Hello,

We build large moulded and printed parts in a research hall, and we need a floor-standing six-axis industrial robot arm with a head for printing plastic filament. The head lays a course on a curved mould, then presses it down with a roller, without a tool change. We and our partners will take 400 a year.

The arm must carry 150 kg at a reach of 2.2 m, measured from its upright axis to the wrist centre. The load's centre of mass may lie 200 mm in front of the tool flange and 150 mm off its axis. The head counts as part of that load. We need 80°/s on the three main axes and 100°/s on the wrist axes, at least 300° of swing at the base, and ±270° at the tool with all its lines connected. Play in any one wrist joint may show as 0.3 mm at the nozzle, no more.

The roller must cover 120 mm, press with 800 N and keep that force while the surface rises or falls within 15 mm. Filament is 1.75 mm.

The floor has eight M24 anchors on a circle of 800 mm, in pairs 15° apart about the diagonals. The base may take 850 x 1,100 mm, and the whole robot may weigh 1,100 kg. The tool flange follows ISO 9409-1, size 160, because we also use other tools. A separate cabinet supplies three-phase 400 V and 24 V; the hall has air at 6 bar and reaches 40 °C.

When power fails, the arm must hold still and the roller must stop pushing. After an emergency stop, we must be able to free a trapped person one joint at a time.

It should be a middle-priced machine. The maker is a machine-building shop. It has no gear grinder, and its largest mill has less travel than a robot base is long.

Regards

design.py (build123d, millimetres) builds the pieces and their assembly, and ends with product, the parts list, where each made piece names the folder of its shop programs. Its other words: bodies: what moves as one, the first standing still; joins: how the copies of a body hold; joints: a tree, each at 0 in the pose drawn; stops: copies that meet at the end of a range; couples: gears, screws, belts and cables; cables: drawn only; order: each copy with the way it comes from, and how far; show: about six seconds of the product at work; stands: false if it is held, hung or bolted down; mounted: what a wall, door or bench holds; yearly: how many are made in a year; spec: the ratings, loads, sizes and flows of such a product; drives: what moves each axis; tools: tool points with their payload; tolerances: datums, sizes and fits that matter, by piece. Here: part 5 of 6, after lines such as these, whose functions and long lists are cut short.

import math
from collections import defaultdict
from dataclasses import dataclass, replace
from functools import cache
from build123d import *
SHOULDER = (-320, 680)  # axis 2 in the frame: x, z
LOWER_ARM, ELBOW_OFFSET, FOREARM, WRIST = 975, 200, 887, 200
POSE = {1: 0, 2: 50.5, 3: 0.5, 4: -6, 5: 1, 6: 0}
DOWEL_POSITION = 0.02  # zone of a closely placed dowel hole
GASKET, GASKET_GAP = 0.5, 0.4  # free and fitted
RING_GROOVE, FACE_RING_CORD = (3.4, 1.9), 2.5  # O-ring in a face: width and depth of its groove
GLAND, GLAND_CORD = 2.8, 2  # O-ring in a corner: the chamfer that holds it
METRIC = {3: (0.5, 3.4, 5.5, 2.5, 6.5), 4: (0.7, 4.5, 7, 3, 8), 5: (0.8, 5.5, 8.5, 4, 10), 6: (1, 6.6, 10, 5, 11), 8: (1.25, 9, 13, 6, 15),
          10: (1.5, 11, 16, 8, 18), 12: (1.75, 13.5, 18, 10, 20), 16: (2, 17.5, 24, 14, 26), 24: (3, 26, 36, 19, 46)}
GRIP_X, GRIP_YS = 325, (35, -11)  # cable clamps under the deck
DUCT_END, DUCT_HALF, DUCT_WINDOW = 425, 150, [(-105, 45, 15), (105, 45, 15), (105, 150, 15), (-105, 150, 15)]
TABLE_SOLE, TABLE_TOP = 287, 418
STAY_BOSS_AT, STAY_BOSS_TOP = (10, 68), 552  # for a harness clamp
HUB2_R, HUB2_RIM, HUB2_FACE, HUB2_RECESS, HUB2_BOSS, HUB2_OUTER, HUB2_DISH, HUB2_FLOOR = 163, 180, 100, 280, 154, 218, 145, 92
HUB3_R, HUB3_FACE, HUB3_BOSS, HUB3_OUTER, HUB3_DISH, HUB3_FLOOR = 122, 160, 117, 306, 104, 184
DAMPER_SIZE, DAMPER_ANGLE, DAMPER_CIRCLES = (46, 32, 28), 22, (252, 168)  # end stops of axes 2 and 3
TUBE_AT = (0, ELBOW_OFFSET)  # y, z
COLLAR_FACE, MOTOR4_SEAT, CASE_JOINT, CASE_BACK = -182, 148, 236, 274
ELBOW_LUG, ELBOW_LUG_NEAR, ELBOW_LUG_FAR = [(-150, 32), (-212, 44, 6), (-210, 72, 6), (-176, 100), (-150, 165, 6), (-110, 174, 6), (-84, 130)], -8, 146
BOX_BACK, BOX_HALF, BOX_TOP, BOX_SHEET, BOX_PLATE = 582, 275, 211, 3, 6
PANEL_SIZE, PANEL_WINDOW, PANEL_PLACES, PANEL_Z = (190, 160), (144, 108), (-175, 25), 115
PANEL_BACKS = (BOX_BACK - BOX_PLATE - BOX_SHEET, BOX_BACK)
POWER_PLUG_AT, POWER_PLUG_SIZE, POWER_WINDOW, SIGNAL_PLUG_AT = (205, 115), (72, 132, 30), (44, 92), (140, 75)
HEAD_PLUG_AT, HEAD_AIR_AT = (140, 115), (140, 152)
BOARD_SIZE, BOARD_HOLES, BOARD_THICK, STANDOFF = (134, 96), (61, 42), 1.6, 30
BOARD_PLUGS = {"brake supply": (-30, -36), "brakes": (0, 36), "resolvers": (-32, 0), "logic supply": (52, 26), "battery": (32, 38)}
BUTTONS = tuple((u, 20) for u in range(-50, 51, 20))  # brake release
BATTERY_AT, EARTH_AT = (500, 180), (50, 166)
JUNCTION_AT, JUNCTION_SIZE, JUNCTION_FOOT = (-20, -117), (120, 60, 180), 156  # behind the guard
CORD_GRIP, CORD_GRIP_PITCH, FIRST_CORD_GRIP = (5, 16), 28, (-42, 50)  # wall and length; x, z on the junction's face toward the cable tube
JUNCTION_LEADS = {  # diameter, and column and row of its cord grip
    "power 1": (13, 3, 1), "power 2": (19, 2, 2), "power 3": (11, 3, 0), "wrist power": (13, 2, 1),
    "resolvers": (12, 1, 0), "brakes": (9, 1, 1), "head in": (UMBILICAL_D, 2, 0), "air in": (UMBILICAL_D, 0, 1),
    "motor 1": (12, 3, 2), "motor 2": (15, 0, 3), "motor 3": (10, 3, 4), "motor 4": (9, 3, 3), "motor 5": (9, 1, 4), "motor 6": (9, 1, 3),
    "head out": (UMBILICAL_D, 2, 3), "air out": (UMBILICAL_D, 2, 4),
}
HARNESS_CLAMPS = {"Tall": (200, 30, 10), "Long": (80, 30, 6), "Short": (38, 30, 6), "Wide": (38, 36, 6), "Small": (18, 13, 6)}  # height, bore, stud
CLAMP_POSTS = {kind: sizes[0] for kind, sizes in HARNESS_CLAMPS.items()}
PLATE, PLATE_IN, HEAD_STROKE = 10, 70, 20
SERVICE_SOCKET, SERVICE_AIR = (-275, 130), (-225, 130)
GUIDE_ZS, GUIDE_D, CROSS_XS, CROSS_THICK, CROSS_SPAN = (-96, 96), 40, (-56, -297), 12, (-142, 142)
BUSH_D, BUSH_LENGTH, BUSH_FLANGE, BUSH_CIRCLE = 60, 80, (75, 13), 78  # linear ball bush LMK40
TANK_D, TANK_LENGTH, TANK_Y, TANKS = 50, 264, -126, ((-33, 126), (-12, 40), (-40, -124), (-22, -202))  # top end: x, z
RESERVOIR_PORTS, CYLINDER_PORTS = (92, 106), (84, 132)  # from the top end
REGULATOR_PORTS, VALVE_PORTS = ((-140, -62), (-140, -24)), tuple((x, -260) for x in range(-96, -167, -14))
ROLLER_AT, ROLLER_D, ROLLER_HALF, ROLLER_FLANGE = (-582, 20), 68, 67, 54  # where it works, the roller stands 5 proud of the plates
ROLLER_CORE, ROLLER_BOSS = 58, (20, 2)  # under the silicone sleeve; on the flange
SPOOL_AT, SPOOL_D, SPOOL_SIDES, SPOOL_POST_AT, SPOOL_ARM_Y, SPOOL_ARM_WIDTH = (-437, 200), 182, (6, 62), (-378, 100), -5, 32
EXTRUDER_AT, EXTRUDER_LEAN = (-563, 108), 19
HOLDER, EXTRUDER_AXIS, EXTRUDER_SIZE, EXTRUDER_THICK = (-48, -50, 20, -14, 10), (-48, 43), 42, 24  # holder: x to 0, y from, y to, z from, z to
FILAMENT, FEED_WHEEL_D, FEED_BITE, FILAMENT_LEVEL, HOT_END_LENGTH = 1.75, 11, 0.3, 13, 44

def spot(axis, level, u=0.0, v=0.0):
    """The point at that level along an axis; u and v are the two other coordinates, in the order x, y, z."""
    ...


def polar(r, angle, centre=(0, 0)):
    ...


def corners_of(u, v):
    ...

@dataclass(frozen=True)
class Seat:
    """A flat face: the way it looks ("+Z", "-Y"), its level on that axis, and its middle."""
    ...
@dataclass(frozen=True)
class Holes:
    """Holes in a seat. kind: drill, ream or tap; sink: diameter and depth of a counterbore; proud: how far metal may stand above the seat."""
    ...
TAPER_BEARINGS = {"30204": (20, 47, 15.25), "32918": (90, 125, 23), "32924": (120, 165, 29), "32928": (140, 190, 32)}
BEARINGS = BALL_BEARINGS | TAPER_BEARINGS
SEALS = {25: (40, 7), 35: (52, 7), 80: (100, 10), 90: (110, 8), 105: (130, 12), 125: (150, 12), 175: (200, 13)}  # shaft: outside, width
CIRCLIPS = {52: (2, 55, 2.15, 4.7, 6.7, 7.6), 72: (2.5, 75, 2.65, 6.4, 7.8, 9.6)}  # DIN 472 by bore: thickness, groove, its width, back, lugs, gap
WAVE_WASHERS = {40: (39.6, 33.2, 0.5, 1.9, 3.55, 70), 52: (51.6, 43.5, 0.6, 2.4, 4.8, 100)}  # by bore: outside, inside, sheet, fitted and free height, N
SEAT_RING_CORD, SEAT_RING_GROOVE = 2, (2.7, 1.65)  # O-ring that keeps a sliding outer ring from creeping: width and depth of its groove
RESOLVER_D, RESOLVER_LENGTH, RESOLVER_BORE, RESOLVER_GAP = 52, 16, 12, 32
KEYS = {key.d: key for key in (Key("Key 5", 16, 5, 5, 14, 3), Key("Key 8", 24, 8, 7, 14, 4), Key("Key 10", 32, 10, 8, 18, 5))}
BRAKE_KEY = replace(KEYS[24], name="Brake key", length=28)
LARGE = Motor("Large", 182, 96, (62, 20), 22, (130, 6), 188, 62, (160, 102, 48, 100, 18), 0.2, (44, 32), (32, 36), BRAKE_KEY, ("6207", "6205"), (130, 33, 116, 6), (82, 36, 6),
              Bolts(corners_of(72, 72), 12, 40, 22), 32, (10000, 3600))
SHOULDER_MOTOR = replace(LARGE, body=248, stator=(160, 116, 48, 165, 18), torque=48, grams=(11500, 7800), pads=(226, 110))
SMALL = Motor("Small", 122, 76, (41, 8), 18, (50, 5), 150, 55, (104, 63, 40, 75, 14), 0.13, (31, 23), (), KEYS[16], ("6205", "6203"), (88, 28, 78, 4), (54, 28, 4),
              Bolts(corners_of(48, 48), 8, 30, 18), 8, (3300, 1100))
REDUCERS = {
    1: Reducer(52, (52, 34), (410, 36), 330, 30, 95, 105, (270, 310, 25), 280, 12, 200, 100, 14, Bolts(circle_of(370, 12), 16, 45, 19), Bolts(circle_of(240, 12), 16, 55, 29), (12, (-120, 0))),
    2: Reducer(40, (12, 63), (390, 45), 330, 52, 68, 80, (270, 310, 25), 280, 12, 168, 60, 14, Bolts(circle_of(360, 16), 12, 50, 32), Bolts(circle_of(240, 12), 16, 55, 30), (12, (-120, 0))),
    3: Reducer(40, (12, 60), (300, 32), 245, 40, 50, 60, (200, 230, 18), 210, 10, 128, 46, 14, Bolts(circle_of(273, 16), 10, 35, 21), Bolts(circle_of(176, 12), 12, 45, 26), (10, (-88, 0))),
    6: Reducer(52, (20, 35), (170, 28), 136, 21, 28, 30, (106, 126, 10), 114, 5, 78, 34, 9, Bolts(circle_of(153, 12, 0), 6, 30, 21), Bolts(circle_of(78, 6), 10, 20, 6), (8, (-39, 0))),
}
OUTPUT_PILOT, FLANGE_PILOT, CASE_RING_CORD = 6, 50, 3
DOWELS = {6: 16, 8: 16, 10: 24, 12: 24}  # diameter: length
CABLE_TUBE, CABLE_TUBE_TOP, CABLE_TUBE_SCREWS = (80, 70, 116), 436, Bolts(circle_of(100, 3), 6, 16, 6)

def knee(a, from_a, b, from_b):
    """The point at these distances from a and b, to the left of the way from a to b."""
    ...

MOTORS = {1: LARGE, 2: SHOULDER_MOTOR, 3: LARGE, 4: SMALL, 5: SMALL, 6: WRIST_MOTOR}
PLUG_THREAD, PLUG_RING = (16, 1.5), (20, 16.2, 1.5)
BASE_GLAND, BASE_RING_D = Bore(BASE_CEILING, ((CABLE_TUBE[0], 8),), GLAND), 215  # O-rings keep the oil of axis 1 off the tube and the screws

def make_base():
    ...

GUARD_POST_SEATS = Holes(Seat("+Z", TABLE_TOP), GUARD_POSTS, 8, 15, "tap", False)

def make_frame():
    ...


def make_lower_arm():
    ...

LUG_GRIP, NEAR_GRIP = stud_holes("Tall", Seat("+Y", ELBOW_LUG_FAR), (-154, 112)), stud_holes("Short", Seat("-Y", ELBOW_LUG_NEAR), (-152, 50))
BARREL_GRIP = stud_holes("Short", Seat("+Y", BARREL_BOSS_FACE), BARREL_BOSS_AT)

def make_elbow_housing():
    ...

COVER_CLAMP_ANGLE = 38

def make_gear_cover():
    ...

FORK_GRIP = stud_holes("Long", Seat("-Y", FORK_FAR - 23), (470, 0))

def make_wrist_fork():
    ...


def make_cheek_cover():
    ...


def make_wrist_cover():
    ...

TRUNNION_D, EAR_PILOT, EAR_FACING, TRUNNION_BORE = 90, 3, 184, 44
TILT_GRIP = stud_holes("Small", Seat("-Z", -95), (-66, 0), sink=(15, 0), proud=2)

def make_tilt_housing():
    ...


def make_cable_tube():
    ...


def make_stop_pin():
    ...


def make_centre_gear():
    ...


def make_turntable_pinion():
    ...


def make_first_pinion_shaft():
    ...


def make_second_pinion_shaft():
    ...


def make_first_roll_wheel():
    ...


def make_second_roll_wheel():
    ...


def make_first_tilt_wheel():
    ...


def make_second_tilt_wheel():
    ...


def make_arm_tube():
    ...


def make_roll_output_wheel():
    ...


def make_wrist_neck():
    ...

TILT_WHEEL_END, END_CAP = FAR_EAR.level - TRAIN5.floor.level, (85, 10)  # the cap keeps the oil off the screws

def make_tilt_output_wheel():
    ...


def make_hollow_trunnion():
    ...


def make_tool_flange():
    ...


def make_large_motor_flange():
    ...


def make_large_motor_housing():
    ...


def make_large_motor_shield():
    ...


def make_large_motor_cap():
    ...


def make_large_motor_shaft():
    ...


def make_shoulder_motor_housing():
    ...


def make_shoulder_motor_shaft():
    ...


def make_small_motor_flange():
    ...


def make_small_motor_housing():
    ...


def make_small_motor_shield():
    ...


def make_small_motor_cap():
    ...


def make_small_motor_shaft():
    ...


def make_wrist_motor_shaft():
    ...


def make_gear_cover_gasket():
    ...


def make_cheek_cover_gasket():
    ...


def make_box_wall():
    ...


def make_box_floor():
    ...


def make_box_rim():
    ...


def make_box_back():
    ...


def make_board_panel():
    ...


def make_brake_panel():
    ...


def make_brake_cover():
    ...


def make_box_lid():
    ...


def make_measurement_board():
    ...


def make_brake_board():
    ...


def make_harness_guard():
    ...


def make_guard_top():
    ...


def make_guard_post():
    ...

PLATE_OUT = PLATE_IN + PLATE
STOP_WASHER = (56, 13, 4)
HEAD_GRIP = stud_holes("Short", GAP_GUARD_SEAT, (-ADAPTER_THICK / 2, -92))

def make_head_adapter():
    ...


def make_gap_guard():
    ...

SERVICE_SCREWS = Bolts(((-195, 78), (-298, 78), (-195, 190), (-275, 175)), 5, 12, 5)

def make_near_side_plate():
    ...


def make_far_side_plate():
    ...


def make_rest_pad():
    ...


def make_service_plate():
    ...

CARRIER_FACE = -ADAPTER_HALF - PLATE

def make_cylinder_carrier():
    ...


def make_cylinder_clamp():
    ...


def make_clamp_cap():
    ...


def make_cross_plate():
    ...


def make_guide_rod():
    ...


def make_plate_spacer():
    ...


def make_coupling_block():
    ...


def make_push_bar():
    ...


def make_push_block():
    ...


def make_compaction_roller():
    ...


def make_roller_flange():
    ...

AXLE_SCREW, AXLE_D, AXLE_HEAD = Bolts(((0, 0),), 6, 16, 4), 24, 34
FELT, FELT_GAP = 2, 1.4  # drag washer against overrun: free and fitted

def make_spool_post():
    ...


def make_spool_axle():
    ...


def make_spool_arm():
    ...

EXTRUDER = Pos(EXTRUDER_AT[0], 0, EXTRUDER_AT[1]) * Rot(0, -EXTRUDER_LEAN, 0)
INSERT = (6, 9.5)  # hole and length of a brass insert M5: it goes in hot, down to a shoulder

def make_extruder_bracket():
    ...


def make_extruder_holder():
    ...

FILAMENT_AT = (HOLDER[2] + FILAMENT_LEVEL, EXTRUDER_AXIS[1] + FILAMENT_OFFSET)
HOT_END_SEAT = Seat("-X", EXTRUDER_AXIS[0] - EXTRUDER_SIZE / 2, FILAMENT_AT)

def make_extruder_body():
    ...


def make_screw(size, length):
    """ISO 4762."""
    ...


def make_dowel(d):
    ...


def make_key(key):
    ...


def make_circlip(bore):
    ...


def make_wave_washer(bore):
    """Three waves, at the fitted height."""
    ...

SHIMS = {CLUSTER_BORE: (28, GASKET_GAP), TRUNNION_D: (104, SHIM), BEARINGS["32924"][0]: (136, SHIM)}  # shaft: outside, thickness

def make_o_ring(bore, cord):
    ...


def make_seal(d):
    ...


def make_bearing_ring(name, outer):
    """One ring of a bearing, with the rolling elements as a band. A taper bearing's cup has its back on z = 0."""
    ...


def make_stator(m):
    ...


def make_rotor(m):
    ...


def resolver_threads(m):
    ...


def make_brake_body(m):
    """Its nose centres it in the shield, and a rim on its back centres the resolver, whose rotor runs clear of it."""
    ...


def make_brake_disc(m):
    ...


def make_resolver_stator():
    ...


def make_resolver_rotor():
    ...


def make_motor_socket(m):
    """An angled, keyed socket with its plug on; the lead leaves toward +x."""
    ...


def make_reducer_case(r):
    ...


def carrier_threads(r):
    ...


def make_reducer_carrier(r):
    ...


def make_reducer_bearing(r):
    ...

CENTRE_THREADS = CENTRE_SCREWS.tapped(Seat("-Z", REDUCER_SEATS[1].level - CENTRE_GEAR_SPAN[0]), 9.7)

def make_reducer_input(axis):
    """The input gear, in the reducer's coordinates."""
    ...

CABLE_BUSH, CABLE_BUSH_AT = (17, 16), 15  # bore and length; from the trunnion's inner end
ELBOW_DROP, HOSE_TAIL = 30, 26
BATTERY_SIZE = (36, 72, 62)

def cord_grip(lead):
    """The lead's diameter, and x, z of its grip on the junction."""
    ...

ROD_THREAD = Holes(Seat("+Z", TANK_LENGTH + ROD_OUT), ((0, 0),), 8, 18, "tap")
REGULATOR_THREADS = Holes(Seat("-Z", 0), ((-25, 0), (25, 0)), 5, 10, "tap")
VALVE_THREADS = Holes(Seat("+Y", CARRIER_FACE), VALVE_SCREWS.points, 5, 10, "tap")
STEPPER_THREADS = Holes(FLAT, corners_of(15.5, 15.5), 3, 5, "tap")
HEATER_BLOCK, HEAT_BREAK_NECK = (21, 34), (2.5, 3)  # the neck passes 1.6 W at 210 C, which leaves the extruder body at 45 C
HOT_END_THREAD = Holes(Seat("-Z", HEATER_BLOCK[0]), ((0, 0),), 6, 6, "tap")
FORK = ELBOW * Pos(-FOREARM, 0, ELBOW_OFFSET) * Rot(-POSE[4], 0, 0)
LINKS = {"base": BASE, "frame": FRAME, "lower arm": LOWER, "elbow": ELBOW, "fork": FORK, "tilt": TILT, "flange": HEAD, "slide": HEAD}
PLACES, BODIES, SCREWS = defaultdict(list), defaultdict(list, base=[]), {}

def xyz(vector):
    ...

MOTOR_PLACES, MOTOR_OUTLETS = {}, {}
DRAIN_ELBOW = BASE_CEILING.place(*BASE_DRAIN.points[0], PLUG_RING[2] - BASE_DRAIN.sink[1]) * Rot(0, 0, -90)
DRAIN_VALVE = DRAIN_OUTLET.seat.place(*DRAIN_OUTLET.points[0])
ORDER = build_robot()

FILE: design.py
# ================================================================ cables and hoses
# Supply, all from the cabinet, which also holds the six drives, the head's controller, the fuses and the two-channel stop circuit.
# A stop cuts motor power, the line that holds the brakes open, and the head's 24 V; the release rail and the logic rail stay on.
# While motor power is off, contacts in the cabinet short the windings of all six motors.
#   motor power 3 x 400 V, rated 18, 30, 14, 5, 4 and 3 A, peak 37, 59, 33, 10, 9 and 8 A: power connector, the four power cables, junction,
#     one hybrid cable to each motor, with thin-walled power cores of 2.5, 6, 1.5, 0.75, 0.75 and 0.75 mm2;
#   earth 10 mm2: power connector to a screw of its own, on bare metal of box and base; a core of each hybrid cable earths that motor and its link;
#   brake line 24 V, 5 A, switched: power connector, brake board, junction, the hybrid cables; it opens all six brakes;
#   release rail 24 V, unswitched: power connector, brake board; each sunk button opens one brake for as long as a finger holds it, also after a stop;
#   logic rail 24 V, 0.1 A, and RS-485: round socket, measurement board, which excites and reads the six resolvers; without it, in bursts from the 7.2 V battery;
#   head 24 V, 4 A, and air at 6 bar: socket and coupling on the rear box, junction, along the harness to the service plate; valves, stepper and hot end.
# The head's lead has twelve thin-walled cores of 0.25 mm2, all from the head's controller: 1 to 4 the stepper's phases, on a chopper driver of 1.5 A;
#   5 and 6 the heater, on a fused output that follows the thermistor on 7 and 8; 9 to 11 the three valve coils, on outputs with freewheel diodes; 12 their return.
# The PTC sensors of the six windings lie in series: hybrid cables, junction, power connector, and a thermistor relay in the cabinet, which stops the drives.
# Air: coupling, both reservoirs, regulator, dump valve, 5/3 valve, both ends of both cylinders; without current all of it is vented, and the cylinders' return springs draw the slide back.
# The harness is laid before the covers and the motors' caps go on; the order has no step for it
CABLES = []
SERVO_JACKET, BLACK_JACKET, HOSE_JACKET = "#e8641b plastic", "black rubber", "#b4b2dc plastic"
BUNDLE_BEND, POWER_BEND = 50, 70
POWER_CABLES = {  # screened robot cable, 600/1000 V, 90 C: its cores, with an earth for each motor, and y, z in the bundle
    "power 1": ("4 x 4 mm2, motor 1", (5, -10)),
    "power 2": ("4 x 10 mm2, motor 2", (-8, 0)),
    "power 3": ("4 x 2.5 mm2, motor 3", (12, 0)),
    "wrist power": ("12 x 0.75 mm2, motors 4 to 6, and 2 x 0.25 mm2, PTC loop", (5, 10)),
}
POWER_LOOP_Z, TRUNK_LAY = 80, 12  # the loop hangs under the base's webs; the arm's bundle lies turned by that angle in the clamp on the stay
COIL_START, COIL_R, COIL_PITCH, COIL_TURNS = 1095, 30, 70, 6  # in the arm tube, from the wrist centre
HUB3_LOOP, CHEEK_LOOP, CHEEK_LOOP_Y = 73, 62, -156


def on(body, *points, frame=Pos()):
    return [(body, (LINKS[body] * frame * Pos(*p)).position) for p in points]


def aside(body, *offset):
    return (LINKS[body] * Pos(*offset)).position - LINKS[body].position


def lay(d, corners, finish=SERVO_JACKET, bend=0, **more):
    """A cable through its corners (body, point), each bent to that radius or to four diameters, where there is room."""
    points = [p for _, p in corners]
    ways = [(b - a).normalized() for a, b in zip(points, points[1:])]
    needs = [0, *[(bend or 4 * d) * math.tan(math.radians(a.get_angle(b)) / 2) + 0.5 for a, b in zip(ways, ways[1:])], 0]
    shares = [min(1, ((b - a).length - 1) / (u + v)) if u + v else 1 for a, b, u, v in zip(points, points[1:], needs, needs[1:])]
    run = [[corners[0][0], xyz(points[0]), xyz(ways[0])]]
    for k, (body, p) in enumerate(corners[1:-1], 1):
        trim = needs[k] * min(shares[k - 1:k + 1])
        run += [[body, xyz(p - ways[k - 1] * trim), xyz(ways[k - 1])], [body, xyz(p + ways[k] * trim), xyz(ways[k])]]
    CABLES.append({"d": d, "finish": finish, **more, "through": run + [[corners[-1][0], xyz(points[-1]), xyz(ways[-1])]]})


def beside(corners, offset):
    """The same way, as one strand of a bundle; the offset is that at its start."""
    ways = [(b[1] - a[1]).normalized() for a, b in zip(corners, corners[1:])]
    strand = [(corners[0][0], corners[0][1] + Vector(offset))]
    for (body, p), a, b in zip(corners[1:], ways, ways[1:] + ways[-1:]):
        strand.append((body, strand[-1][1] + a * ((p - strand[-1][1]).dot(a + b) / a.dot(a + b))))
    return strand


def into_motor(axis, body, straight):
    return [(body, (MOTOR_OUTLETS[axis] * Pos(0, 0, z)).position) for z in (straight, 0)]


def off_board(panel, plug, x):
    u, v = BOARD_PLUGS[plug]
    return on("base", *[(level, PANEL_PLACES[panel] + u, PANEL_Z - v) for level in (PANEL_BACKS[panel] - STANDOFF - BOARD_THICK - 9, x)])


def through_clamp(body, kind, holes, way, before, after):
    """Two corners, on a straight line through the clamp's ring."""
    eye = holes.seat.point(*holes.points[0], CLAMP_POSTS[kind])
    return on(body, *[eye + Vector(way).normalized() * reach for reach in (-before, after)])


def into_junction(lead):
    """Two corners, on a straight line into the lead's cord grip."""
    _, (x, z) = cord_grip(lead)
    return on("frame", *[(x, JUNCTION_SIZE[1] / 2 + CORD_GRIP[1] + reach, z) for reach in (11, 0)], frame=Pos(*JUNCTION_AT, TABLE_TOP))


def lay_to_junction(lead, corners, *style, **more):
    lay(JUNCTION_LEADS[lead][0], corners + into_junction(lead), *style, **more)


def lay_from_junction(lead, corners, *style, **more):
    lay(JUNCTION_LEADS[lead][0], into_junction(lead)[::-1] + corners, *style, **more)


def lay_base_lines():
    """Axis 1 twists 1.2 m of cable, from the clamps round half a loop and up the tube: 140 degrees a metre."""
    (y, z), back, inside = POWER_PLUG_AT, BOX_BACK - 18, BOX_BACK - 16

    def looped(grip, wide, low, u, v):
        loop = [(120, wide), (-135, wide), (-135, v), (u, v)]
        return on("base", (400, grip, z), (240, grip, z), *[(*p, low) for p in loop], (u, v, 260))

    def up_the_tube(lead, strand, finish=BLACK_JACKET, bend=BUNDLE_BEND, **more):
        u, v, _ = strand[-1][1]
        lay_to_junction(lead, strand + on("frame", (u, v, into_junction(lead)[0][1].Z)), finish, bend, **more)

    power = on("base", (back, y, z), (480, y, z), (480, GRIP_YS[0], z)) + looped(GRIP_YS[0], 180, POWER_LOOP_Z, 8, 11)[1:]
    for lead, (cores, offset) in POWER_CABLES.items():
        up_the_tube(lead, beside(power, (0, *offset)), SERVO_JACKET, POWER_BEND, cores=cores)
    signals = looped(GRIP_YS[1], -140, z, -20, -6)
    up_the_tube("resolvers", off_board(1, "resolvers", 500) + beside(signals, (0, 4, 0)))
    up_the_tube("brakes", off_board(0, "brakes", 485) + on("base", (485, -18, z)) + beside(signals, (0, -7, 0)))
    up_the_tube("head in", on("base", (inside, *HEAD_PLUG_AT), (525, *HEAD_PLUG_AT), (465, 100, 85), (450, -14, 100)) + beside(signals, (0, -3, -7.5)))
    up_the_tube("air in", on("base", (inside, *HEAD_AIR_AT), (530, *HEAD_AIR_AT), (495, 90, 138), (450, -14, 130)) + beside(signals, (0, -3, 7.5)))
    lay(7, off_board(0, "brake supply", 500) + on("base", (500, y, z + 36), (back, y, z + 36)), BLACK_JACKET)
    lug = DUCT_END + BOX_SHEET + 3.5
    lay(6, on("base", (lug, EARTH_AT[0] + 27, EARTH_AT[1]), (lug, 120, EARTH_AT[1]), (510, y + 12, z + 36), (back, y + 12, z + 36)), "green plastic")
    lay(5, off_board(1, "logic supply", 520) + on("base", (520, *SIGNAL_PLUG_AT), (inside, *SIGNAL_PLUG_AT)), BLACK_JACKET)
    lay(4, off_board(1, "battery", 505) + on("base", (BATTERY_AT[0], 80, 50), (BATTERY_AT[0], BATTERY_AT[1] - BATTERY_SIZE[1] / 2, 50)), BLACK_JACKET)
    for u, v in BUTTONS:
        lay(3, on("base", *[(PANEL_BACKS[0] + x, PANEL_PLACES[0] + u, PANEL_Z + v) for x in (BOX_SHEET - 18, -STANDOFF)]), BLACK_JACKET)
    lay(12, on("base", (HOSE_TAIL, 0, ELBOW_DROP), (125, 0, ELBOW_DROP), frame=DRAIN_ELBOW) + on("base", (0, 0, -70), (0, 0, -HOSE_TAIL), frame=DRAIN_VALVE), BLACK_JACKET)


def coiled(strand):
    """The strand goes on through the arm tube in a helix, and through the clamp in the fork."""
    _, y, z = (FORK.inverse() * Pos(strand[-1][1])).position
    start, corner = math.degrees(math.atan2(z, y)), COIL_R / math.cos(math.pi / 6)
    steps = [-1, *range(1, 6 * COIL_TURNS), 6 * COIL_TURNS + 1]
    helix = [(COIL_START - COIL_PITCH * step / 6, *polar(corner, start + 60 * k)) for k, step in enumerate(steps)]
    straight = on("fork", (COIL_START - COIL_PITCH * COIL_TURNS - 60, 0, 0), (580, 0, 0)) + through_clamp("fork", "Long", FORK_GRIP, (-1, 0, 0), 35, 18)
    return strand + on("fork", *helix) + beside(straight, aside("fork", 0, y, z))


def in_trunk(x, z):
    return Vector(x, 0, z).rotate(Axis.Y, TRUNK_LAY)


def lay_harness():
    """Robot cable for 180 degrees of twist a metre, clamped on both sides of every joint. From the middle of its range, axis 2 twists
    0.75 m by 103 degrees, axis 3 a loop of 0.7 m by 125, and axis 5 one of 1 m by 130; axis 4 winds and unwinds a helix."""
    (x, y), over_stay = STAY_BOSS_AT, STAY_BOSS_TOP + CLAMP_POSTS["Short"]
    lay_from_junction("motor 1", on("frame", (50, 2, 524)) + into_motor(1, "frame", 10))
    lay_from_junction("motor 2", on("frame", (-62, -5, 552), (-62, -5, 680), (-85, -150, 680)) + into_motor(2, "frame", 240))
    low, high, out = HUB2_FLOOR + CLAMP_POSTS["Long"], HUB3_FLOOR + CLAMP_POSTS["Long"], ELBOW_LUG_FAR + CLAMP_POSTS["Tall"]
    loop = [(0, high, -46), (HUB3_LOOP, high - 6, -8), (HUB3_LOOP, high - 22, HUB3_LOOP), (-HUB3_LOOP, high - 42, HUB3_LOOP), (-HUB3_LOOP - 6, high - 46, 0), (0, high - 46, 0)]
    trunk = on("frame", (x, y - 30, over_stay), (x, 290, over_stay), (SHOULDER[0], 290, SHOULDER[1]))
    trunk += on("lower arm", (0, low, 0), (0, low, 230), (-70, 206, 430), (-70, 245, 620), (0, high, 790)) + on("lower arm", *loop, frame=Pos(0, 0, LOWER_ARM))
    trunk += on("elbow", (0, out, 0), (-209, out, 152), (-209, 225, 152))
    strands = {axis: in_trunk(*p) for axis, p in zip((3, 5, 6, 4), corners_of(5.5, 5.5))}
    near = on("elbow", (-209, 160, 112), (-200, 90, 98)) + through_clamp("elbow", "Short", NEAR_GRIP, (1, 0, -1), 68, 25)
    lay_from_junction("motor 3", beside(trunk, strands[3]) + beside(near, aside("elbow", -6, 0, 0)) + into_motor(3, "elbow", 60))
    lay_from_junction("motor 4", beside(trunk, strands[4]) + beside(near, aside("elbow", 6, 0, 0)) + on("elbow", (-110, -110, 60), (-100, -125, 130)) + into_motor(4, "elbow", 45))
    behind, over = CASE_BACK + GASKET_GAP + CLAMP_POSTS["Short"], polar(168, COVER_CLAMP_ANGLE, TUBE_AT)
    trunk += on("elbow", (-205, 160, 160), (-180, 144, 228)) + through_clamp("elbow", "Short", BARREL_GRIP, (1, 0, 0), 90, 35)
    trunk += on("elbow", (120, *over), (behind, *over), (behind, *TUBE_AT)) + on("fork", (COIL_START + 55, 0, 0))
    lay_from_junction("motor 5", coiled(beside(trunk, strands[5])) + into_motor(5, "fork", 120), bend=BUNDLE_BEND)
    spiral = [(u * CHEEK_LOOP, CHEEK_LOOP_Y, v * CHEEK_LOOP) for u, v in ((2, 1), (-1, 1), (-1, -1), (1.2, -1), (1.2, 0), (0, 0))]
    cheek = on("fork", (408, 37, 24), (408, CHEEK_LOOP_Y + 4, 45), *spiral) + on("tilt", (0, -105, 0), (0, -68, 0))
    lay_from_junction("motor 6", coiled(beside(trunk, strands[6])) + beside(cheek, aside("fork", -3.5, 0, 0)) + on("tilt", (55, -74, 0)) + into_motor(6, "tilt", 10), bend=BUNDLE_BEND)
    lay_umbilical(trunk, cheek)


def lay_umbilical(trunk, cheek):
    """The head's lead and hose. Axis 6 winds them round the neck behind the tool flange, and draws 0.5 m of spare loop through the ring on the adapter."""
    way = on("tilt", (0, -68, -90)) + through_clamp("tilt", "Small", TILT_GRIP, (-1, 0, 0), 75, 75) + through_clamp("flange", "Short", HEAD_GRIP, (-1, 0, 1), 65, 75)
    way += on("slide", (-150, 112, -210), (-370, 112, -160), (-500, 112, 10), (-290, 140, 70))
    for lead, side, (x, z), tip in (("head out", 1, SERVICE_SOCKET, 22), ("air out", -1, SERVICE_AIR, 16)):
        end = on("slide", (x, 145, z), (x, PLATE_OUT + SERVICE_SCREWS.grip + tip, z))
        start = coiled(beside(trunk, in_trunk(0, -12 * side))) + beside(cheek, aside("fork", 3.7, 0, -3.2 * side))
        lay_from_junction(lead, start + beside(way, aside("tilt", -3.2 * side, 0, 0)) + end, BLACK_JACKET, BUNDLE_BEND)


def lay_motor_leads():
    """Under each cap, from winding, brake and resolver to the socket."""
    for axis, m in MOTORS.items():
        (body, at), (hole,), z = MOTOR_PLACES[axis], m.lead_hole.points, m.body + m.socket_seat.centre[1]
        r, end, top = math.hypot(*hole), m.socket_seat.level - 9, m.body + m.brake[1]
        for d, *points in ((m.lead_hole.d * 0.6, (*hole, sum(m.stator[2:])), (*polar(r - 1, -120), z + 3), (*polar(r - 1, -75), z + 3), (*polar(0.72 * r, -35), z + 3), (0.7 * r, 0, z + 3), (end, 0, z + 3)),
                           (2, (0.68 * r, 4, top), (0.68 * r, 4, z), (end, 4, z)),
                           (2, (RESOLVER_D / 2, 0, z - 3), (end, 0, z - 3))):
            lay(d, [(body, (at * Pos(*p)).position) for p in points], BLACK_JACKET)


def lay_head_lines():
    port = lambda at, y, depth: on("flange", (at[0], y, at[1]), (at[0], -depth, at[1]))
    tank = lambda k, which, depth: port((TANKS[k][0] - (RESERVOIR_PORTS, CYLINDER_PORTS)[k % 2][which], TANKS[k][1]), TANK_Y + TANK_D / 2, depth)
    service = lambda at, y: on("slide", (at[0], PLATE_IN - 1, at[1]), (at[0], y, at[1]))
    lay(6, service(SERVICE_AIR, 36) + on("slide", (-222, 30, 50), (-160, 5, 50), (-160, -36, 70)) + tank(0, 1, 45)[::-1], HOSE_JACKET)
    lay(6, tank(0, 0, 37) + tank(2, 0, 37)[::-1], HOSE_JACKET)
    lay(6, tank(2, 1, 56) + port(REGULATOR_PORTS[0], CARRIER_FACE, 56)[::-1], HOSE_JACKET)
    lay(6, port(REGULATOR_PORTS[1], CARRIER_FACE, 45) + port(VALVE_PORTS[3], CARRIER_FACE, 45)[::-1], HOSE_JACKET)
    for k, which, valve, depth in ((1, 0, 0, 40), (1, 1, 4, 37), (3, 0, 1, 50), (3, 1, 5, 50)):
        lay(6, port(VALVE_PORTS[valve], CARRIER_FACE, depth) + tank(k, which, depth)[::-1], HOSE_JACKET)
    x, z = SERVICE_SOCKET
    face = EXTRUDER_AXIS[0] + EXTRUDER_SIZE / 2
    lay(4, service((x + 5, z), 46) + on("slide", (-245, 42, 20), (-116, 10, 0), (-116, -50, -45)) + port(VALVE_PORTS[2], CARRIER_FACE, 55)[::-1], HOSE_JACKET)
    lay(4, service((x, z - 5), 48) + on("slide", (-275, 34, 34), (-330, 34, 34), (-530, 52, 44)) + on("slide", (-8, 52, -24), (-8, 52, 50), (-8, 0, 50), (face, 0, 50), frame=EXTRUDER), HOSE_JACKET)
    heater = (HOT_END_SEAT.level - sum(HEATER_BLOCK) / 2, FILAMENT_AT[0] + 8, FILAMENT_AT[1])
    lay(3, service((x - 5, z), 54) + on("slide", (-282, 42, 36), (-330, 42, 36), (-530, 58, 44)) + on("slide", (-8, 58, -24), (heater[0], 58, 0), (heater[0], 58, heater[2]), heater, frame=EXTRUDER), HOSE_JACKET)
    wound = polar(SPOOL_D / 2 - 14.2, 232, SPOOL_AT)
    lay(FILAMENT, on("slide", (wound[0], FILAMENT_AT[0], wound[1])) + on("slide", (52, *FILAMENT_AT), (HOT_END_SEAT.level + 6, *FILAMENT_AT), frame=EXTRUDER), "#16144e plastic")


lay_base_lines()
lay_harness()
lay_motor_leads()
lay_head_lines()


# ================================================================ at work: the nozzle lays a course over a curved mould, and the roller presses it down on the way back
MOULD_AT, MOULD_R, COURSE, ROLLER_LEAN = (-1500, -800, -700), 1150, (-45, -14, 10), 40
FEED_STEP = 14  # mm of filament for each step of the course
NOZZLE = (EXTRUDER * HOT_END_SEAT.place(above=HOT_END_LENGTH)).position, EXTRUDER_LEAN
NIP = spot("Y", 0, *polar(-ROLLER_D / 2, ROLLER_LEAN, ROLLER_AT)) - Vector(HEAD_STROKE / 2, 0, 0), ROLLER_LEAN

def over_mould(tool, angle, lift=0):
    """The six axes with a tool (its point and its lean in the head) square to the mould, at an angle from the crown."""
    point, tilt = tool[0], angle + tool[1]
    normal = Vector(0, 0, 1).rotate(Axis.X, tilt)
    wrist = Vector(MOULD_AT) + Vector(0, 0, MOULD_R + lift).rotate(Axis.X, angle) - Vector(point.Y, point.Z, point.X - WRIST).rotate(Axis.X, tilt)
    flat = (-math.hypot(wrist.X, wrist.Y), wrist.Z)
    elbow = knee(flat, math.hypot(FOREARM, ELBOW_OFFSET), SHOULDER, LOWER_ARM)
    lean = lambda a, b: math.degrees(math.atan2(a[0] - b[0], b[1] - a[1]))
    a1, a2, pitch = math.degrees(math.atan2(-wrist.Y, -wrist.X)), lean(SHOULDER, elbow), lean(elbow, flat) - math.degrees(math.atan2(FOREARM, ELBOW_OFFSET))
    back, side = (v.rotate(Axis.Z, -a1).rotate(Axis.Y, pitch) for v in (normal, Vector(1, 0, 0)))
    a4, a5 = math.degrees(math.atan2(back.Y, back.Z)), math.degrees(math.acos(back.X))
    side = side.rotate(Axis.X, a4).rotate(Axis.Y, a5)
    return {f"axis {k}": round(a - POSE[k], 1) for k, a in zip(POSE, (a1, a2, pitch - a2, a4, a5, -math.degrees(math.atan2(side.Z, side.Y))))}


def at_work():
    angles = range(*COURSE)
    moves = [{"move": over_mould(NOZZLE, angles[0], 120), "seconds": 1.5}, {"move": over_mould(NOZZLE, angles[0]), "seconds": 0.4}]
    for k, angle in enumerate(angles[1:], 1):
        fed = {joint: round(math.degrees(2 * FEED_STEP * k / d)) for joint, d in (("feed", FEED_WHEEL_D), ("idler", -BEARINGS["623"][1]), ("spool", SPOOL_D - 30))}
        moves.append({"move": over_mould(NOZZLE, angle) | fed, "seconds": 0.7, "steady": True})
    moves += [{"move": over_mould(NOZZLE, angles[-1], 120), "seconds": 0.3}, {"move": over_mould(NIP, angles[-1], 120) | {"press": HEAD_STROKE}, "seconds": 0.7},
              {"move": over_mould(NIP, angles[-1]) | {"press": HEAD_STROKE / 2}, "seconds": 0.4}]
    for angle in angles[-2::-1]:
        moves.append({"move": over_mould(NIP, angle) | {"roller": round(2 * MOULD_R * (angles[-1] - angle) / ROLLER_D)}, "seconds": 0.5, "steady": True})
    return moves + [{"move": over_mould(NIP, angles[0], 200) | {"press": 0}, "seconds": 0.5}, {"move": {f"axis {k}": 0 for k in POSE}, "seconds": 1.3}]


# ================================================================ parts list
ORANGE, LAVENDER, NAVY, TAN = "#e8641b paint", "#b4b2dc paint", "#16144e paint", "#e3bc80 paint"
IRON, CAST_ALLOY, ALLOY, SECTION_ALLOY = "ductile iron", "aluminium A356", "aluminium 6061-T6", "aluminium 6063-T6"
MILD, CARBON, GEAR_STEEL = "mild steel S235", "steel C45", "case-hardening steel 16MnCr5"
MADE = [
    (IRON, ORANGE, ["Base", "Frame", "Lower arm", "Elbow housing", "Tilt housing"]),
    (CAST_ALLOY, ORANGE, ["Wrist fork", "Gear cover", "Cheek cover", "Wrist cover", "Large motor cap", "Small motor cap"]),
    (CARBON, ORANGE, ["Arm tube", "Wrist neck", "Guard post"]),
    ("alloy steel 42CrMo4", ORANGE, ["Stop pin"]),
    (CARBON, "steel", ["Cable tube", "Hollow trunnion", "Large motor shaft", "Shoulder motor shaft", "Wrist motor shaft", "Guide rod"]),
    (CARBON, "blackened steel", ["Tool flange"]),
    (GEAR_STEEL, "steel", ["Centre gear", "Turntable pinion", "First pinion shaft", "Second pinion shaft", "First roll wheel", "Second roll wheel", "Roll output wheel",
                           "First tilt wheel", "Second tilt wheel", "Tilt output wheel", "Small motor shaft"]),
    (MILD, ORANGE, ["Box wall", "Box floor", "Box rim", "Box back", "Box lid", "Board panel", "Brake panel", "Brake cover", "Harness guard", "Guard top"]),
    (SECTION_ALLOY, ORANGE, ["Large motor housing", "Shoulder motor housing", "Small motor housing"]),
    (ALLOY, ORANGE, ["Large motor flange", "Small motor flange", "Large motor shield", "Small motor shield"]),
    (ALLOY, LAVENDER, ["Head adapter", "Near side plate", "Far side plate", "Service plate", "Cylinder carrier", "Cylinder clamp", "Clamp cap", "Cross plate", "Plate spacer", "Coupling block",
                       "Push bar", "Push block", "Rest pad", "Compaction roller", "Roller flange"]),
    (MILD, LAVENDER, ["Gap guard"]),
    (ALLOY, NAVY, ["Spool post", "Spool arm", "Spool axle"]),
    (ALLOY, "#7d1416 paint", ["Extruder holder"]),
    (ALLOY, TAN, ["Extruder body"]),
    ("PA12", "#687262 plastic", ["Extruder bracket"]),
    ("rubber NBR", "black rubber", ["Gear cover gasket", "Cheek cover gasket"]),
    ("FR4", "green plastic", ["Measurement board", "Brake board"]),
]
PIECES = {name: {"folder": name.lower().replace(" ", "_"), "material": material, "finish": finish} for material, finish, names in MADE for name in names}


def buy(what, *names, **more):
    PIECES.update({name: {"bought": what, **more} for name in names})


def female(*patterns):
    return [{"male": False, "d": h.d, "pitch": h.pitch, "from": xyz(h.seat.point(*p)), "to": xyz(h.seat.point(*p, -h.depth))} for h in patterns for p in h.points]


def male(d, pitch, start, end):
    return [{"male": True, "d": d, "pitch": pitch, "from": [0, 0, start], "to": [0, 0, end]}]


PIECES["Guard post"]["threads"], PIECES["Frame"]["threads"] = male(8, 1.25, 3, 12), female(GUARD_POST_SEATS)
# Screws are of class 12.9 (the bright ones A4-80), and all are set with thread locker.
for screw_name, (thread, shank) in SCREWS.items():
    buy(f"ISO4762 M{thread}x{shank}", screw_name, finish={"Screw": "blackened steel", "Painted": ORANGE, "Bright": "stainless steel"}[screw_name.split()[0]])
for size, dowel_length in DOWELS.items():
    buy(f"ISO2338 {size}x{dowel_length}", f"Dowel {size}")
for size in (*KEYS.values(), BRAKE_KEY):
    buy(f"parallel key DIN6885 A {size.width} x {size.height} x {size.length}, steel C45", size.name, material=CARBON, finish="steel")
for size, sizes in CIRCLIPS.items():
    buy("bore circlip DIN 472 {} x {}, groove {} x {}".format(size, *sizes), f"Circlip {size}", material="spring steel", finish="blackened steel", flexible=True)
for size, sizes in WAVE_WASHERS.items():
    buy("wave spring washer for a ball bearing, {0} x {1} x {2}, free height {4}, {5} N at {3}".format(*sizes), f"Wave washer {size}", material="spring steel", finish="steel", flexible=True)
    buy(f"ORING {size}x{SEAT_RING_CORD}", f"Seat O-ring {size}", material="rubber FKM")
for number, sizes in BEARINGS.items():
    catalogue = "{} bearing {}: bore {}, outside {}, width {}".format("single-row tapered roller" if number in TAPER_BEARINGS else "deep-groove ball", number, *sizes)
    buy(catalogue if len(number) > 4 else f"BEARING {number}", f"Bearing {number} outer", f"Bearing {number} inner", material="bearing steel 100Cr6", finish="steel")
for size, sizes in SEALS.items():
    buy("rotary shaft seal {} x {} x {}, type A, fkm".format(size, *sizes), f"Seal {size}", material="rubber FKM", finish="black rubber")
for servo in (LARGE, SHOULDER_MOTOR, SMALL):
    kit = f"frameless servo motor {servo.stator[0]} x {servo.stator[3]}, 400 V, {servo.torque} N m, 3200 rpm, with PTC sensor"
    buy(kit, f"{servo.long_name} stator", material="electrical steel M270-35A", finish="copper", grams=servo.grams[0])
    buy(kit, f"{servo.long_name} rotor", material=CARBON, finish="steel", grams=servo.grams[1])
for servo, torque, grams in ((LARGE, 75, (2400, 450)), (SHOULDER_MOTOR, 100, (2400, 450)), (SMALL, 18, (850, 220))):
    unit_name = f"spring-applied holding brake {servo.brake[0]} x {servo.brake[1]}, 24 V, {torque} N m, with centring nose and resolver seat"
    buy(unit_name, f"{servo.long_name} brake body", material=CARBON, finish="zinc steel", grams=grams[0], threads=female(resolver_threads(servo)))
    buy(unit_name, f"{servo.long_name} brake disc", material=CARBON, finish="blackened steel", grams=grams[1])
    buy(f"angled keyed motor connector M{servo.socket[0]}x1.5, 630 V {15 if servo is SMALL else 60} A peak, power, earth, brake, PTC sensor and resolver", f"{servo.name} motor socket", material="zinc", finish=ORANGE, threads=male(servo.socket[0], 1.5, 0, -9))
    buy(f"ORING {servo.ring_d - FACE_RING_CORD:g}x{FACE_RING_CORD}", f"{servo.name} motor O-ring", material="rubber NBR")
buy("brushless resolver, size 21, 7 V 10 kHz", "Resolver stator", material=CARBON, finish="steel", grams=130)
buy("brushless resolver, size 21, 7 V 10 kHz", "Resolver rotor", material=CARBON, finish="copper", grams=70)
for number, gearing in REDUCERS.items():
    unit_name, part = f"cycloidal reducer {gearing.flange[0]}, ratio {gearing.ratio:g}", f"Reducer {number} {{}}".format
    buy(unit_name, part("case"), material=IRON, finish=ORANGE)
    buy(unit_name, part("carrier"), material=IRON, finish="steel", threads=female(carrier_threads(gearing)))
    buy(unit_name, *map(part, ("input gear", "main bearing", "crank", "disc")), material="bearing steel 100Cr6", finish="steel")
    buy(unit_name, part("seal"), material="rubber FKM", finish="black rubber")
    buy(f"ORING {gearing.body - 5}x{CASE_RING_CORD}", f"Case O-ring {gearing.body}", material="rubber NBR")
PIECES["Reducer 1 input gear"]["threads"] = female(CENTRE_THREADS)
buy("screw plug DIN908 M16x1.5, steel, hexagon socket 8", "Oil plug", material=CARBON, finish=ORANGE, threads=male(*PLUG_THREAD, 0, -12))
buy("flat sealing ring DIN 7603 16 x 20 x 1.5, copper, for M16", "Sealing ring", material="copper", finish="copper")
buy("end cap seal {} x {}, rubber-covered steel".format(*END_CAP), "End cap seal", material="rubber NBR", finish="black rubber")
buy(f"ORING {BASE_RING_D - FACE_RING_CORD}x{FACE_RING_CORD}", "Base O-ring", material="rubber NBR")
buy(f"ORING {CABLE_TUBE[0] - 0.5}x{GLAND_CORD}", "Cable tube O-ring", material="rubber NBR")
buy(f"ORING {BEARINGS['32924'][0] - 3.5}x{GLAND_CORD}", "Arm tube O-ring", material="rubber NBR")
for size, sizes in SHIMS.items():
    buy("shim ring {} x {} x {}, steel, from a set in steps of 0.025".format(size, *sizes), f"Shim {size}", material="spring steel", finish="steel")
buy("shaft end washer {} x {} x {}, zinc steel".format(*STOP_WASHER), "Stop washer", material=MILD, finish="zinc steel")
buy(f"felt washer {AXLE_D + 1} x {AXLE_HEAD} x {FELT}", "Felt washer", material="felt", finish="grey plastic")
buy("crimp ring terminal M6, bare, 10 mm2, for the earth wire", "Earth lug", material="copper", finish="copper")
buy("polyurethane stop buffer {} x {} x {} with steel sleeves".format(*DAMPER_SIZE), "Damper", material="TPU", finish=ORANGE, grams=110)
buy("heavy-duty panel connector, 28 poles and earth, 690 V 60 A peak, keyed; 12 crimp contacts of 40 A to 10 mm2, 16 of 16 A to 2.5 mm2", "Power connector", material="aluminium A380", finish="grey paint", grams=420)
buy("round panel socket M20x1.5, 12 poles, 24 V 8 A, keyed", "Round socket", material="brass C360", finish="nickel", threads=male(20, 1.5, 0, -16))
buy("momentary push button M12x0.75, 24 V 6 A", "Brake button", material="stainless steel 303", finish="stainless steel", grams=10, threads=male(12, 0.75, 0, -12))
buy("hexagon standoff M3 x 30, female both ends", "Standoff", material="brass C360", finish="brass", threads=female(Holes(Seat("+Z", STANDOFF), ((0, 0),), 3, STANDOFF, "tap")))
buy("primary battery pack 7.2 V 17 Ah, with fuse and blocking diode", "Battery", material="ABS", finish="black plastic", grams=260)
buy("harness junction {} x {} x {} with keyed plugs for cores to 10 mm2 and {} split cord grips, 690 V 60 A peak".format(*JUNCTION_SIZE, len(JUNCTION_LEADS)), "Harness junction",
    material="PA6-GF30", finish="black plastic", grams=850)
for clamp_name, sizes in HARNESS_CLAMPS.items():
    buy("rubber-lined cable clamp, up to {1}, on a post {0} high, M{2} stud".format(*sizes), f"{clamp_name} harness clamp", material=MILD, finish=ORANGE, threads=male(sizes[2], METRIC[sizes[2]][0], 0, -sizes[2] - 4))
buy("slit cable grommet {} x {} x {}".format(TRUNNION_BORE, *CABLE_BUSH), "Cable bush", material="rubber NBR", finish="black rubber")
buy("swivel elbow M16x1.5, push-in for 12 mm oil hose", "Drain elbow", material="brass C360", finish="nickel", threads=male(*PLUG_THREAD, 0, -12))
buy("bulkhead oil drain valve M16x1.5 with cap, push-in for 12 mm oil hose", "Drain valve", material="brass C360", finish="nickel", threads=male(*PLUG_THREAD, 0, -12))
buy("bulkhead air coupling M14x1, 10 bar", "Air coupling", material="brass C360", finish="nickel", threads=male(14, 1, 0, -16))
buy("air reservoir 0.35 l, 10 bar, push-in ports for 6 mm tube", "Air reservoir", material=ALLOY, finish=LAVENDER)
buy("round pneumatic cylinder, bore 40, double-acting, with return spring of 200 N at rest and 230 N after 20 mm, 10 bar, push-in ports for 6 mm tube", "Cylinder barrel", material=ALLOY, finish=LAVENDER)
buy("round pneumatic cylinder, bore 40, double-acting, with return spring of 200 N at rest and 230 N after 20 mm, 10 bar, push-in ports for 6 mm tube", "Cylinder rod", material=CARBON, finish="steel", threads=female(ROD_THREAD))
buy("precision pressure regulator, manifold type, 0.2 to 6 bar, push-in ports for 6 mm tube", "Pressure regulator", material=ALLOY, finish=LAVENDER, grams=450, threads=female(REGULATOR_THREADS))
buy("valve terminal 24 V 4 W, dump valve and 5/3 valve with exhausted centre, throttled silencers, push-in ports for 6 mm tube", "Valve terminal", material=ALLOY, finish=LAVENDER, grams=950, threads=female(VALVE_THREADS))
buy(f"linear ball bush LMK40UU with square flange, {GUIDE_D} x {BUSH_D} x {BUSH_LENGTH}, C 2.2 kN, C0 4 kN", "Guide bush", material="bearing steel 100Cr6", finish="steel", grams=880)
buy(f"silicone tube {ROLLER_CORE} x {ROLLER_D}, 60 Shore A, cut to {2 * ROLLER_HALF}", "Roller sleeve", material="silicone", finish="#b4b2dc plastic")
buy("filament spool 182 x 56, 0.5 kg of 1.75 mm", "Filament spool", material="PS", finish="#16144e plastic", grams=680)
buy("two-phase stepper motor, 42 square, 24 V 1.5 A, 0.42 N m", "Stepper case", material=CARBON, finish=TAN, grams=220, threads=female(STEPPER_THREADS))
buy("two-phase stepper motor, 42 square, 24 V 1.5 A, 0.42 N m", "Stepper shaft", material=CARBON, finish="steel", grams=60)
buy(f"knurled filament feed wheel {FEED_WHEEL_D} x 12, D bore 5, hardened", "Feed wheel", material="stainless steel 420", finish="steel")
buy(f"INSERT M5x{INSERT[1]}", "Threaded insert")
buy("shim washer 3 x 5 x 0.5", "Idler washer", material="spring steel", finish="steel")
buy("hot end 24 V 40 W with thermistor, thermal fuse and 0.4 nozzle", "Hot end", material="brass C360", finish="brass", threads=female(HOT_END_THREAD))
buy("bimetal heat break M6, copper ends on a stainless tube 2.5 x 0.25", "Heat break", material="stainless steel 304", finish="brass",
    threads=male(6, 1, 0, -6) + male(6, 1, HEATER_BLOCK[0], HEATER_BLOCK[0] + HOT_END_THREAD.depth))


def close_dowels(seat, pilot, above, points):
    """Two round dowels that share a torque are placed closely to their seat and its pilot"""
    return {"datums": [xyz(seat.point(pilot / 2 - 3)), xyz(seat.point(pilot / 2, 0, above))], "features": [{"at": xyz(seat.point(*p, -5)), "position": DOWEL_POSITION} for p in points]}


def copies(name, piece):
    return [place * piece for place in PLACES[name]]


if __name__ == "__main__":
    assembly = Compound(children=[
        *copies("Base", make_base()),  # Base
        *copies("Frame", make_frame()),  # Frame
        *copies("Lower arm", make_lower_arm()),  # Lower arm
        *copies("Elbow housing", make_elbow_housing()),  # Elbow housing
        *copies("Tilt housing", make_tilt_housing()),  # Tilt housing
        *copies("Wrist fork", make_wrist_fork()),  # Wrist fork
        *copies("Gear cover", make_gear_cover()),  # Gear cover
        *copies("Cheek cover", make_cheek_cover()),  # Cheek cover
        *copies("Wrist cover", make_wrist_cover()),  # Wrist cover
        *copies("Large motor cap", make_large_motor_cap()),  # Large motor cap
        *copies("Small motor cap", make_small_motor_cap()),  # Small motor cap
        *copies("Arm tube", make_arm_tube()),  # Arm tube
        *copies("Wrist neck", make_wrist_neck()),  # Wrist neck
        *copies("Guard post", make_guard_post()),  # Guard post
        *copies("Stop pin", make_stop_pin()),  # Stop pin
        *copies("Cable tube", make_cable_tube()),  # Cable tube
        *copies("Hollow trunnion", make_hollow_trunnion()),  # Hollow trunnion
        *copies("Large motor shaft", make_large_motor_shaft()),  # Large motor shaft
        *copies("Shoulder motor shaft", make_shoulder_motor_shaft()),  # Shoulder motor shaft
        *copies("Guide rod", make_guide_rod()),  # Guide rod
        *copies("Tool flange", make_tool_flange()),  # Tool flange
        *copies("Centre gear", make_centre_gear()),  # Centre gear
        *copies("Turntable pinion", make_turntable_pinion()),  # Turntable pinion
        *copies("First pinion shaft", make_first_pinion_shaft()),  # First pinion shaft
        *copies("Second pinion shaft", make_second_pinion_shaft()),  # Second pinion shaft
        *copies("First roll wheel", make_first_roll_wheel()),  # First roll wheel
        *copies("Second roll wheel", make_second_roll_wheel()),  # Second roll wheel
        *copies("Roll output wheel", make_roll_output_wheel()),  # Roll output wheel
        *copies("First tilt wheel", make_first_tilt_wheel()),  # First tilt wheel
        *copies("Second tilt wheel", make_second_tilt_wheel()),  # Second tilt wheel
        *copies("Tilt output wheel", make_tilt_output_wheel()),  # Tilt output wheel
        *copies("Small motor shaft", make_small_motor_shaft()),  # Small motor shaft
        *copies("Wrist motor shaft", make_wrist_motor_shaft()),  # Wrist motor shaft
        *copies("Box wall", make_box_wall()),  # Box wall
        *copies("Box floor", make_box_floor()),  # Box floor
        *copies("Box rim", make_box_rim()),  # Box rim
        *copies("Box back", make_box_back()),  # Box back
        *copies("Box lid", make_box_lid()),  # Box lid
        *copies("Board panel", make_board_panel()),  # Board panel
        *copies("Brake panel", make_brake_panel()),  # Brake panel
        *copies("Brake cover", make_brake_cover()),  # Brake cover
        *copies("Harness guard", make_harness_guard()),  # Harness guard
        *copies("Guard top", make_guard_top()),  # Guard top
        *copies("Large motor housing", make_large_motor_housing()),  # Large motor housing
        *copies("Shoulder motor housing", make_shoulder_motor_housing()),  # Shoulder motor housing
        *copies("Small motor housing", make_small_motor_housing()),  # Small motor housing
        *copies("Large motor flange", make_large_motor_flange()),  # Large motor flange
        *copies("Small motor flange", make_small_motor_flange()),  # Small motor flange
        *copies("Large motor shield", make_large_motor_shield()),  # Large motor shield
        *copies("Small motor shield", make_small_motor_shield()),  # Small motor shield
        *copies("Head adapter", make_head_adapter()),  # Head adapter
        *copies("Near side plate", make_near_side_plate()),  # Near side plate
        *copies("Far side plate", make_far_side_plate()),  # Far side plate
        *copies("Service plate", make_service_plate()),  # Service plate
        *copies("Cylinder carrier", make_cylinder_carrier()),  # Cylinder carrier
        *copies("Cylinder clamp", make_cylinder_clamp()),  # Cylinder clamp
        *copies("Clamp cap", make_clamp_cap()),  # Clamp cap
        *copies("Cross plate", make_cross_plate()),  # Cross plate
        *copies("Plate spacer", make_plate_spacer()),  # Plate spacer
        *copies("Coupling block", make_coupling_block()),  # Coupling block
        *copies("Push bar", make_push_bar()),  # Push bar
        *copies("Push block", make_push_block()),  # Push block
        *copies("Rest pad", make_rest_pad()),  # Rest pad
        *copies("Gap guard", make_gap_guard()),  # Gap guard
        *copies("Compaction roller", make_compaction_roller()),  # Compaction roller
        *copies("Roller flange", make_roller_flange()),  # Roller flange
        *copies("Spool post", make_spool_post()),  # Spool post
        *copies("Spool arm", make_spool_arm()),  # Spool arm
        *copies("Spool axle", make_spool_axle()),  # Spool axle
        *copies("Extruder holder", make_extruder_holder()),  # Extruder holder
        *copies("Extruder body", make_extruder_body()),  # Extruder body
        *copies("Extruder bracket", make_extruder_bracket()),  # Extruder bracket
        *copies("Gear cover gasket", make_gear_cover_gasket()),  # Gear cover gasket
        *copies("Cheek cover gasket", make_cheek_cover_gasket()),  # Cheek cover gasket
        *copies("Measurement board", make_measurement_board()),  # Measurement board
        *copies("Brake board", make_brake_board()),  # Brake board
        *copies("Screw M6x16", make_screw(6, 16)),  # Screw M6x16
        *copies("Screw M8x20", make_screw(8, 20)),  # Screw M8x20
        *copies("Painted screw M16x45", make_screw(16, 45)),  # Painted screw M16x45
        *copies("Screw M8x25", make_screw(8, 25)),  # Screw M8x25
        *copies("Screw M6x25", make_screw(6, 25)),  # Screw M6x25
        *copies("Screw M6x40", make_screw(6, 40)),  # Screw M6x40
        *copies("Screw M3x20", make_screw(3, 20)),  # Screw M3x20
        *copies("Painted screw M6x70", make_screw(6, 70)),  # Painted screw M6x70
        *copies("Painted screw M12x40", make_screw(12, 40)),  # Painted screw M12x40
        *copies("Painted screw M12x50", make_screw(12, 50)),  # Painted screw M12x50
        *copies("Screw M5x10", make_screw(5, 10)),  # Screw M5x10
        *copies("Painted screw M8x16", make_screw(8, 16)),  # Painted screw M8x16
        *copies("Screw M16x55", make_screw(16, 55)),  # Screw M16x55
        *copies("Screw M6x30", make_screw(6, 30)),  # Screw M6x30
        *copies("Painted screw M16x55", make_screw(16, 55)),  # Painted screw M16x55
        *copies("Painted screw M10x35", make_screw(10, 35)),  # Painted screw M10x35
        *copies("Painted screw M6x30", make_screw(6, 30)),  # Painted screw M6x30
        *copies("Screw M4x20", make_screw(4, 20)),  # Screw M4x20
        *copies("Screw M4x35", make_screw(4, 35)),  # Screw M4x35
        *copies("Painted screw M4x60", make_screw(4, 60)),  # Painted screw M4x60
        *copies("Painted screw M8x30", make_screw(8, 30)),  # Painted screw M8x30
        *copies("Screw M10x20", make_screw(10, 20)),  # Screw M10x20
        *copies("Screw M10x60", make_screw(10, 60)),  # Screw M10x60
        *copies("Screw M8x60", make_screw(8, 60)),  # Screw M8x60
        *copies("Painted screw M6x16", make_screw(6, 16)),  # Painted screw M6x16
        *copies("Painted screw M5x12", make_screw(5, 12)),  # Painted screw M5x12
        *copies("Screw M10x35", make_screw(10, 35)),  # Screw M10x35
        *copies("Screw M8x30", make_screw(8, 30)),  # Screw M8x30
        *copies("Painted screw M6x40", make_screw(6, 40)),  # Painted screw M6x40
        *copies("Painted screw M12x45", make_screw(12, 45)),  # Painted screw M12x45
        *copies("Screw M8x16", make_screw(8, 16)),  # Screw M8x16
        *copies("Bright screw M6x16", make_screw(6, 16)),  # Bright screw M6x16
        *copies("Screw M3x6", make_screw(3, 6)),  # Screw M3x6
        *copies("Screw M3x8", make_screw(3, 8)),  # Screw M3x8
        *copies("Screw M4x6", make_screw(4, 6)),  # Screw M4x6
        *copies("Painted screw M5x8", make_screw(5, 8)),  # Painted screw M5x8
        *copies("Bright screw M8x25", make_screw(8, 25)),  # Bright screw M8x25
        *copies("Bright screw M12x25", make_screw(12, 25)),  # Bright screw M12x25
        *copies("Bright screw M8x16", make_screw(8, 16)),  # Bright screw M8x16
        *copies("Bright screw M6x25", make_screw(6, 25)),  # Bright screw M6x25
        *copies("Bright screw M4x16", make_screw(4, 16)),  # Bright screw M4x16
        *copies("Bright screw M5x16", make_screw(5, 16)),  # Bright screw M5x16
        *copies("Bright screw M3x10", make_screw(3, 10)),  # Bright screw M3x10
        *copies("Bright screw M5x12", make_screw(5, 12)),  # Bright screw M5x12
        *copies("Bright screw M12x20", make_screw(12, 20)),  # Bright screw M12x20
        *copies("Bright screw M8x50", make_screw(8, 50)),  # Bright screw M8x50
        *copies("Bright screw M5x50", make_screw(5, 50)),  # Bright screw M5x50
        *copies("Bright screw M3x25", make_screw(3, 25)),  # Bright screw M3x25
        *copies("Bright screw M3x8", make_screw(3, 8)),  # Bright screw M3x8
        *copies("Dowel 6", make_dowel(6)),  # Dowel 6
        *copies("Dowel 8", make_dowel(8)),  # Dowel 8
        *copies("Dowel 10", make_dowel(10)),  # Dowel 10
        *copies("Dowel 12", make_dowel(12)),  # Dowel 12
        *copies("Key 5", make_key(KEYS[16])),  # Key 5
        *copies("Key 8", make_key(KEYS[24])),  # Key 8
        *copies("Key 10", make_key(KEYS[32])),  # Key 10
        *copies("Brake key", make_key(BRAKE_KEY)),  # Brake key
        *copies("Circlip 52", make_circlip(52)),  # Circlip 52
        *copies("Circlip 72", make_circlip(72)),  # Circlip 72
        *copies("Wave washer 40", make_wave_washer(40)),  # Wave washer 40
        *copies("Wave washer 52", make_wave_washer(52)),  # Wave washer 52
        *copies("Seat O-ring 40", make_o_ring(40, SEAT_RING_CORD)),  # Seat O-ring 40
        *copies("Seat O-ring 52", make_o_ring(52, SEAT_RING_CORD)),  # Seat O-ring 52
        *copies("Bearing 623 outer", make_bearing_ring("623", True)),  # Bearing 623 outer
        *copies("Bearing 623 inner", make_bearing_ring("623", False)),  # Bearing 623 inner
        *copies("Bearing 6001 outer", make_bearing_ring("6001", True)),  # Bearing 6001 outer
        *copies("Bearing 6001 inner", make_bearing_ring("6001", False)),  # Bearing 6001 inner
        *copies("Bearing 6203 outer", make_bearing_ring("6203", True)),  # Bearing 6203 outer
        *copies("Bearing 6203 inner", make_bearing_ring("6203", False)),  # Bearing 6203 inner
        *copies("Bearing 6205 outer", make_bearing_ring("6205", True)),  # Bearing 6205 outer
        *copies("Bearing 6205 inner", make_bearing_ring("6205", False)),  # Bearing 6205 inner
        *copies("Bearing 6207 outer", make_bearing_ring("6207", True)),  # Bearing 6207 outer
        *copies("Bearing 6207 inner", make_bearing_ring("6207", False)),  # Bearing 6207 inner
        *copies("Bearing 61818 outer", make_bearing_ring("61818", True)),  # Bearing 61818 outer
        *copies("Bearing 61818 inner", make_bearing_ring("61818", False)),  # Bearing 61818 inner
        *copies("Bearing 30204 outer", make_bearing_ring("30204", True)),  # Bearing 30204 outer
        *copies("Bearing 30204 inner", make_bearing_ring("30204", False)),  # Bearing 30204 inner
        *copies("Bearing 32918 outer", make_bearing_ring("32918", True)),  # Bearing 32918 outer
        *copies("Bearing 32918 inner", make_bearing_ring("32918", False)),  # Bearing 32918 inner
        *copies("Bearing 32924 outer", make_bearing_ring("32924", True)),  # Bearing 32924 outer
        *copies("Bearing 32924 inner", make_bearing_ring("32924", False)),  # Bearing 32924 inner
        *copies("Bearing 32928 outer", make_bearing_ring("32928", True)),  # Bearing 32928 outer
        *copies("Bearing 32928 inner", make_bearing_ring("32928", False)),  # Bearing 32928 inner
        *copies("Seal 25", make_seal(25)),  # Seal 25
        *copies("Seal 35", make_seal(35)),  # Seal 35
        *copies("Seal 80", make_seal(80)),  # Seal 80
        *copies("Seal 90", make_seal(90)),  # Seal 90
        *copies("Seal 105", make_seal(105)),  # Seal 105
        *copies("Seal 125", make_seal(125)),  # Seal 125
        *copies("Seal 175", make_seal(175)),  # Seal 175
        *copies("Large stator", make_stator(LARGE)),  # Large stator
        *copies("Large rotor", make_rotor(LARGE)),  # Large rotor
        *copies("Shoulder stator", make_stator(SHOULDER_MOTOR)),  # Shoulder stator
        *copies("Shoulder rotor", make_rotor(SHOULDER_MOTOR)),  # Shoulder rotor
        *copies("Small stator", make_stator(SMALL)),  # Small stator
        *copies("Small rotor", make_rotor(SMALL)),  # Small rotor
        *copies("Large brake body", make_brake_body(LARGE)),  # Large brake body
        *copies("Large brake disc", make_brake_disc(LARGE)),  # Large brake disc
        *copies("Large motor socket", make_motor_socket(LARGE)),  # Large motor socket
        *copies("Large motor O-ring", make_o_ring(141.5, 2.5)),  # Large motor O-ring
        *copies("Shoulder brake body", make_brake_body(SHOULDER_MOTOR)),  # Shoulder brake body
        *copies("Shoulder brake disc", make_brake_disc(SHOULDER_MOTOR)),  # Shoulder brake disc
        *copies("Small brake body", make_brake_body(SMALL)),  # Small brake body
        *copies("Small brake disc", make_brake_disc(SMALL)),  # Small brake disc
        *copies("Small motor socket", make_motor_socket(SMALL)),  # Small motor socket
        *copies("Small motor O-ring", make_o_ring(61.5, 2.5)),  # Small motor O-ring
        *copies("Resolver stator", make_resolver_stator()),  # Resolver stator
        *copies("Resolver rotor", make_resolver_rotor()),  # Resolver rotor
        *copies("Reducer 1 case", make_reducer_case(REDUCERS[1])),  # Reducer 1 case
        *copies("Reducer 1 carrier", make_reducer_carrier(REDUCERS[1])),  # Reducer 1 carrier
        *copies("Reducer 1 input gear", make_reducer_input(1)),  # Reducer 1 input gear
        *copies("Reducer 1 main bearing", make_reducer_bearing(REDUCERS[1])),  # Reducer 1 main bearing
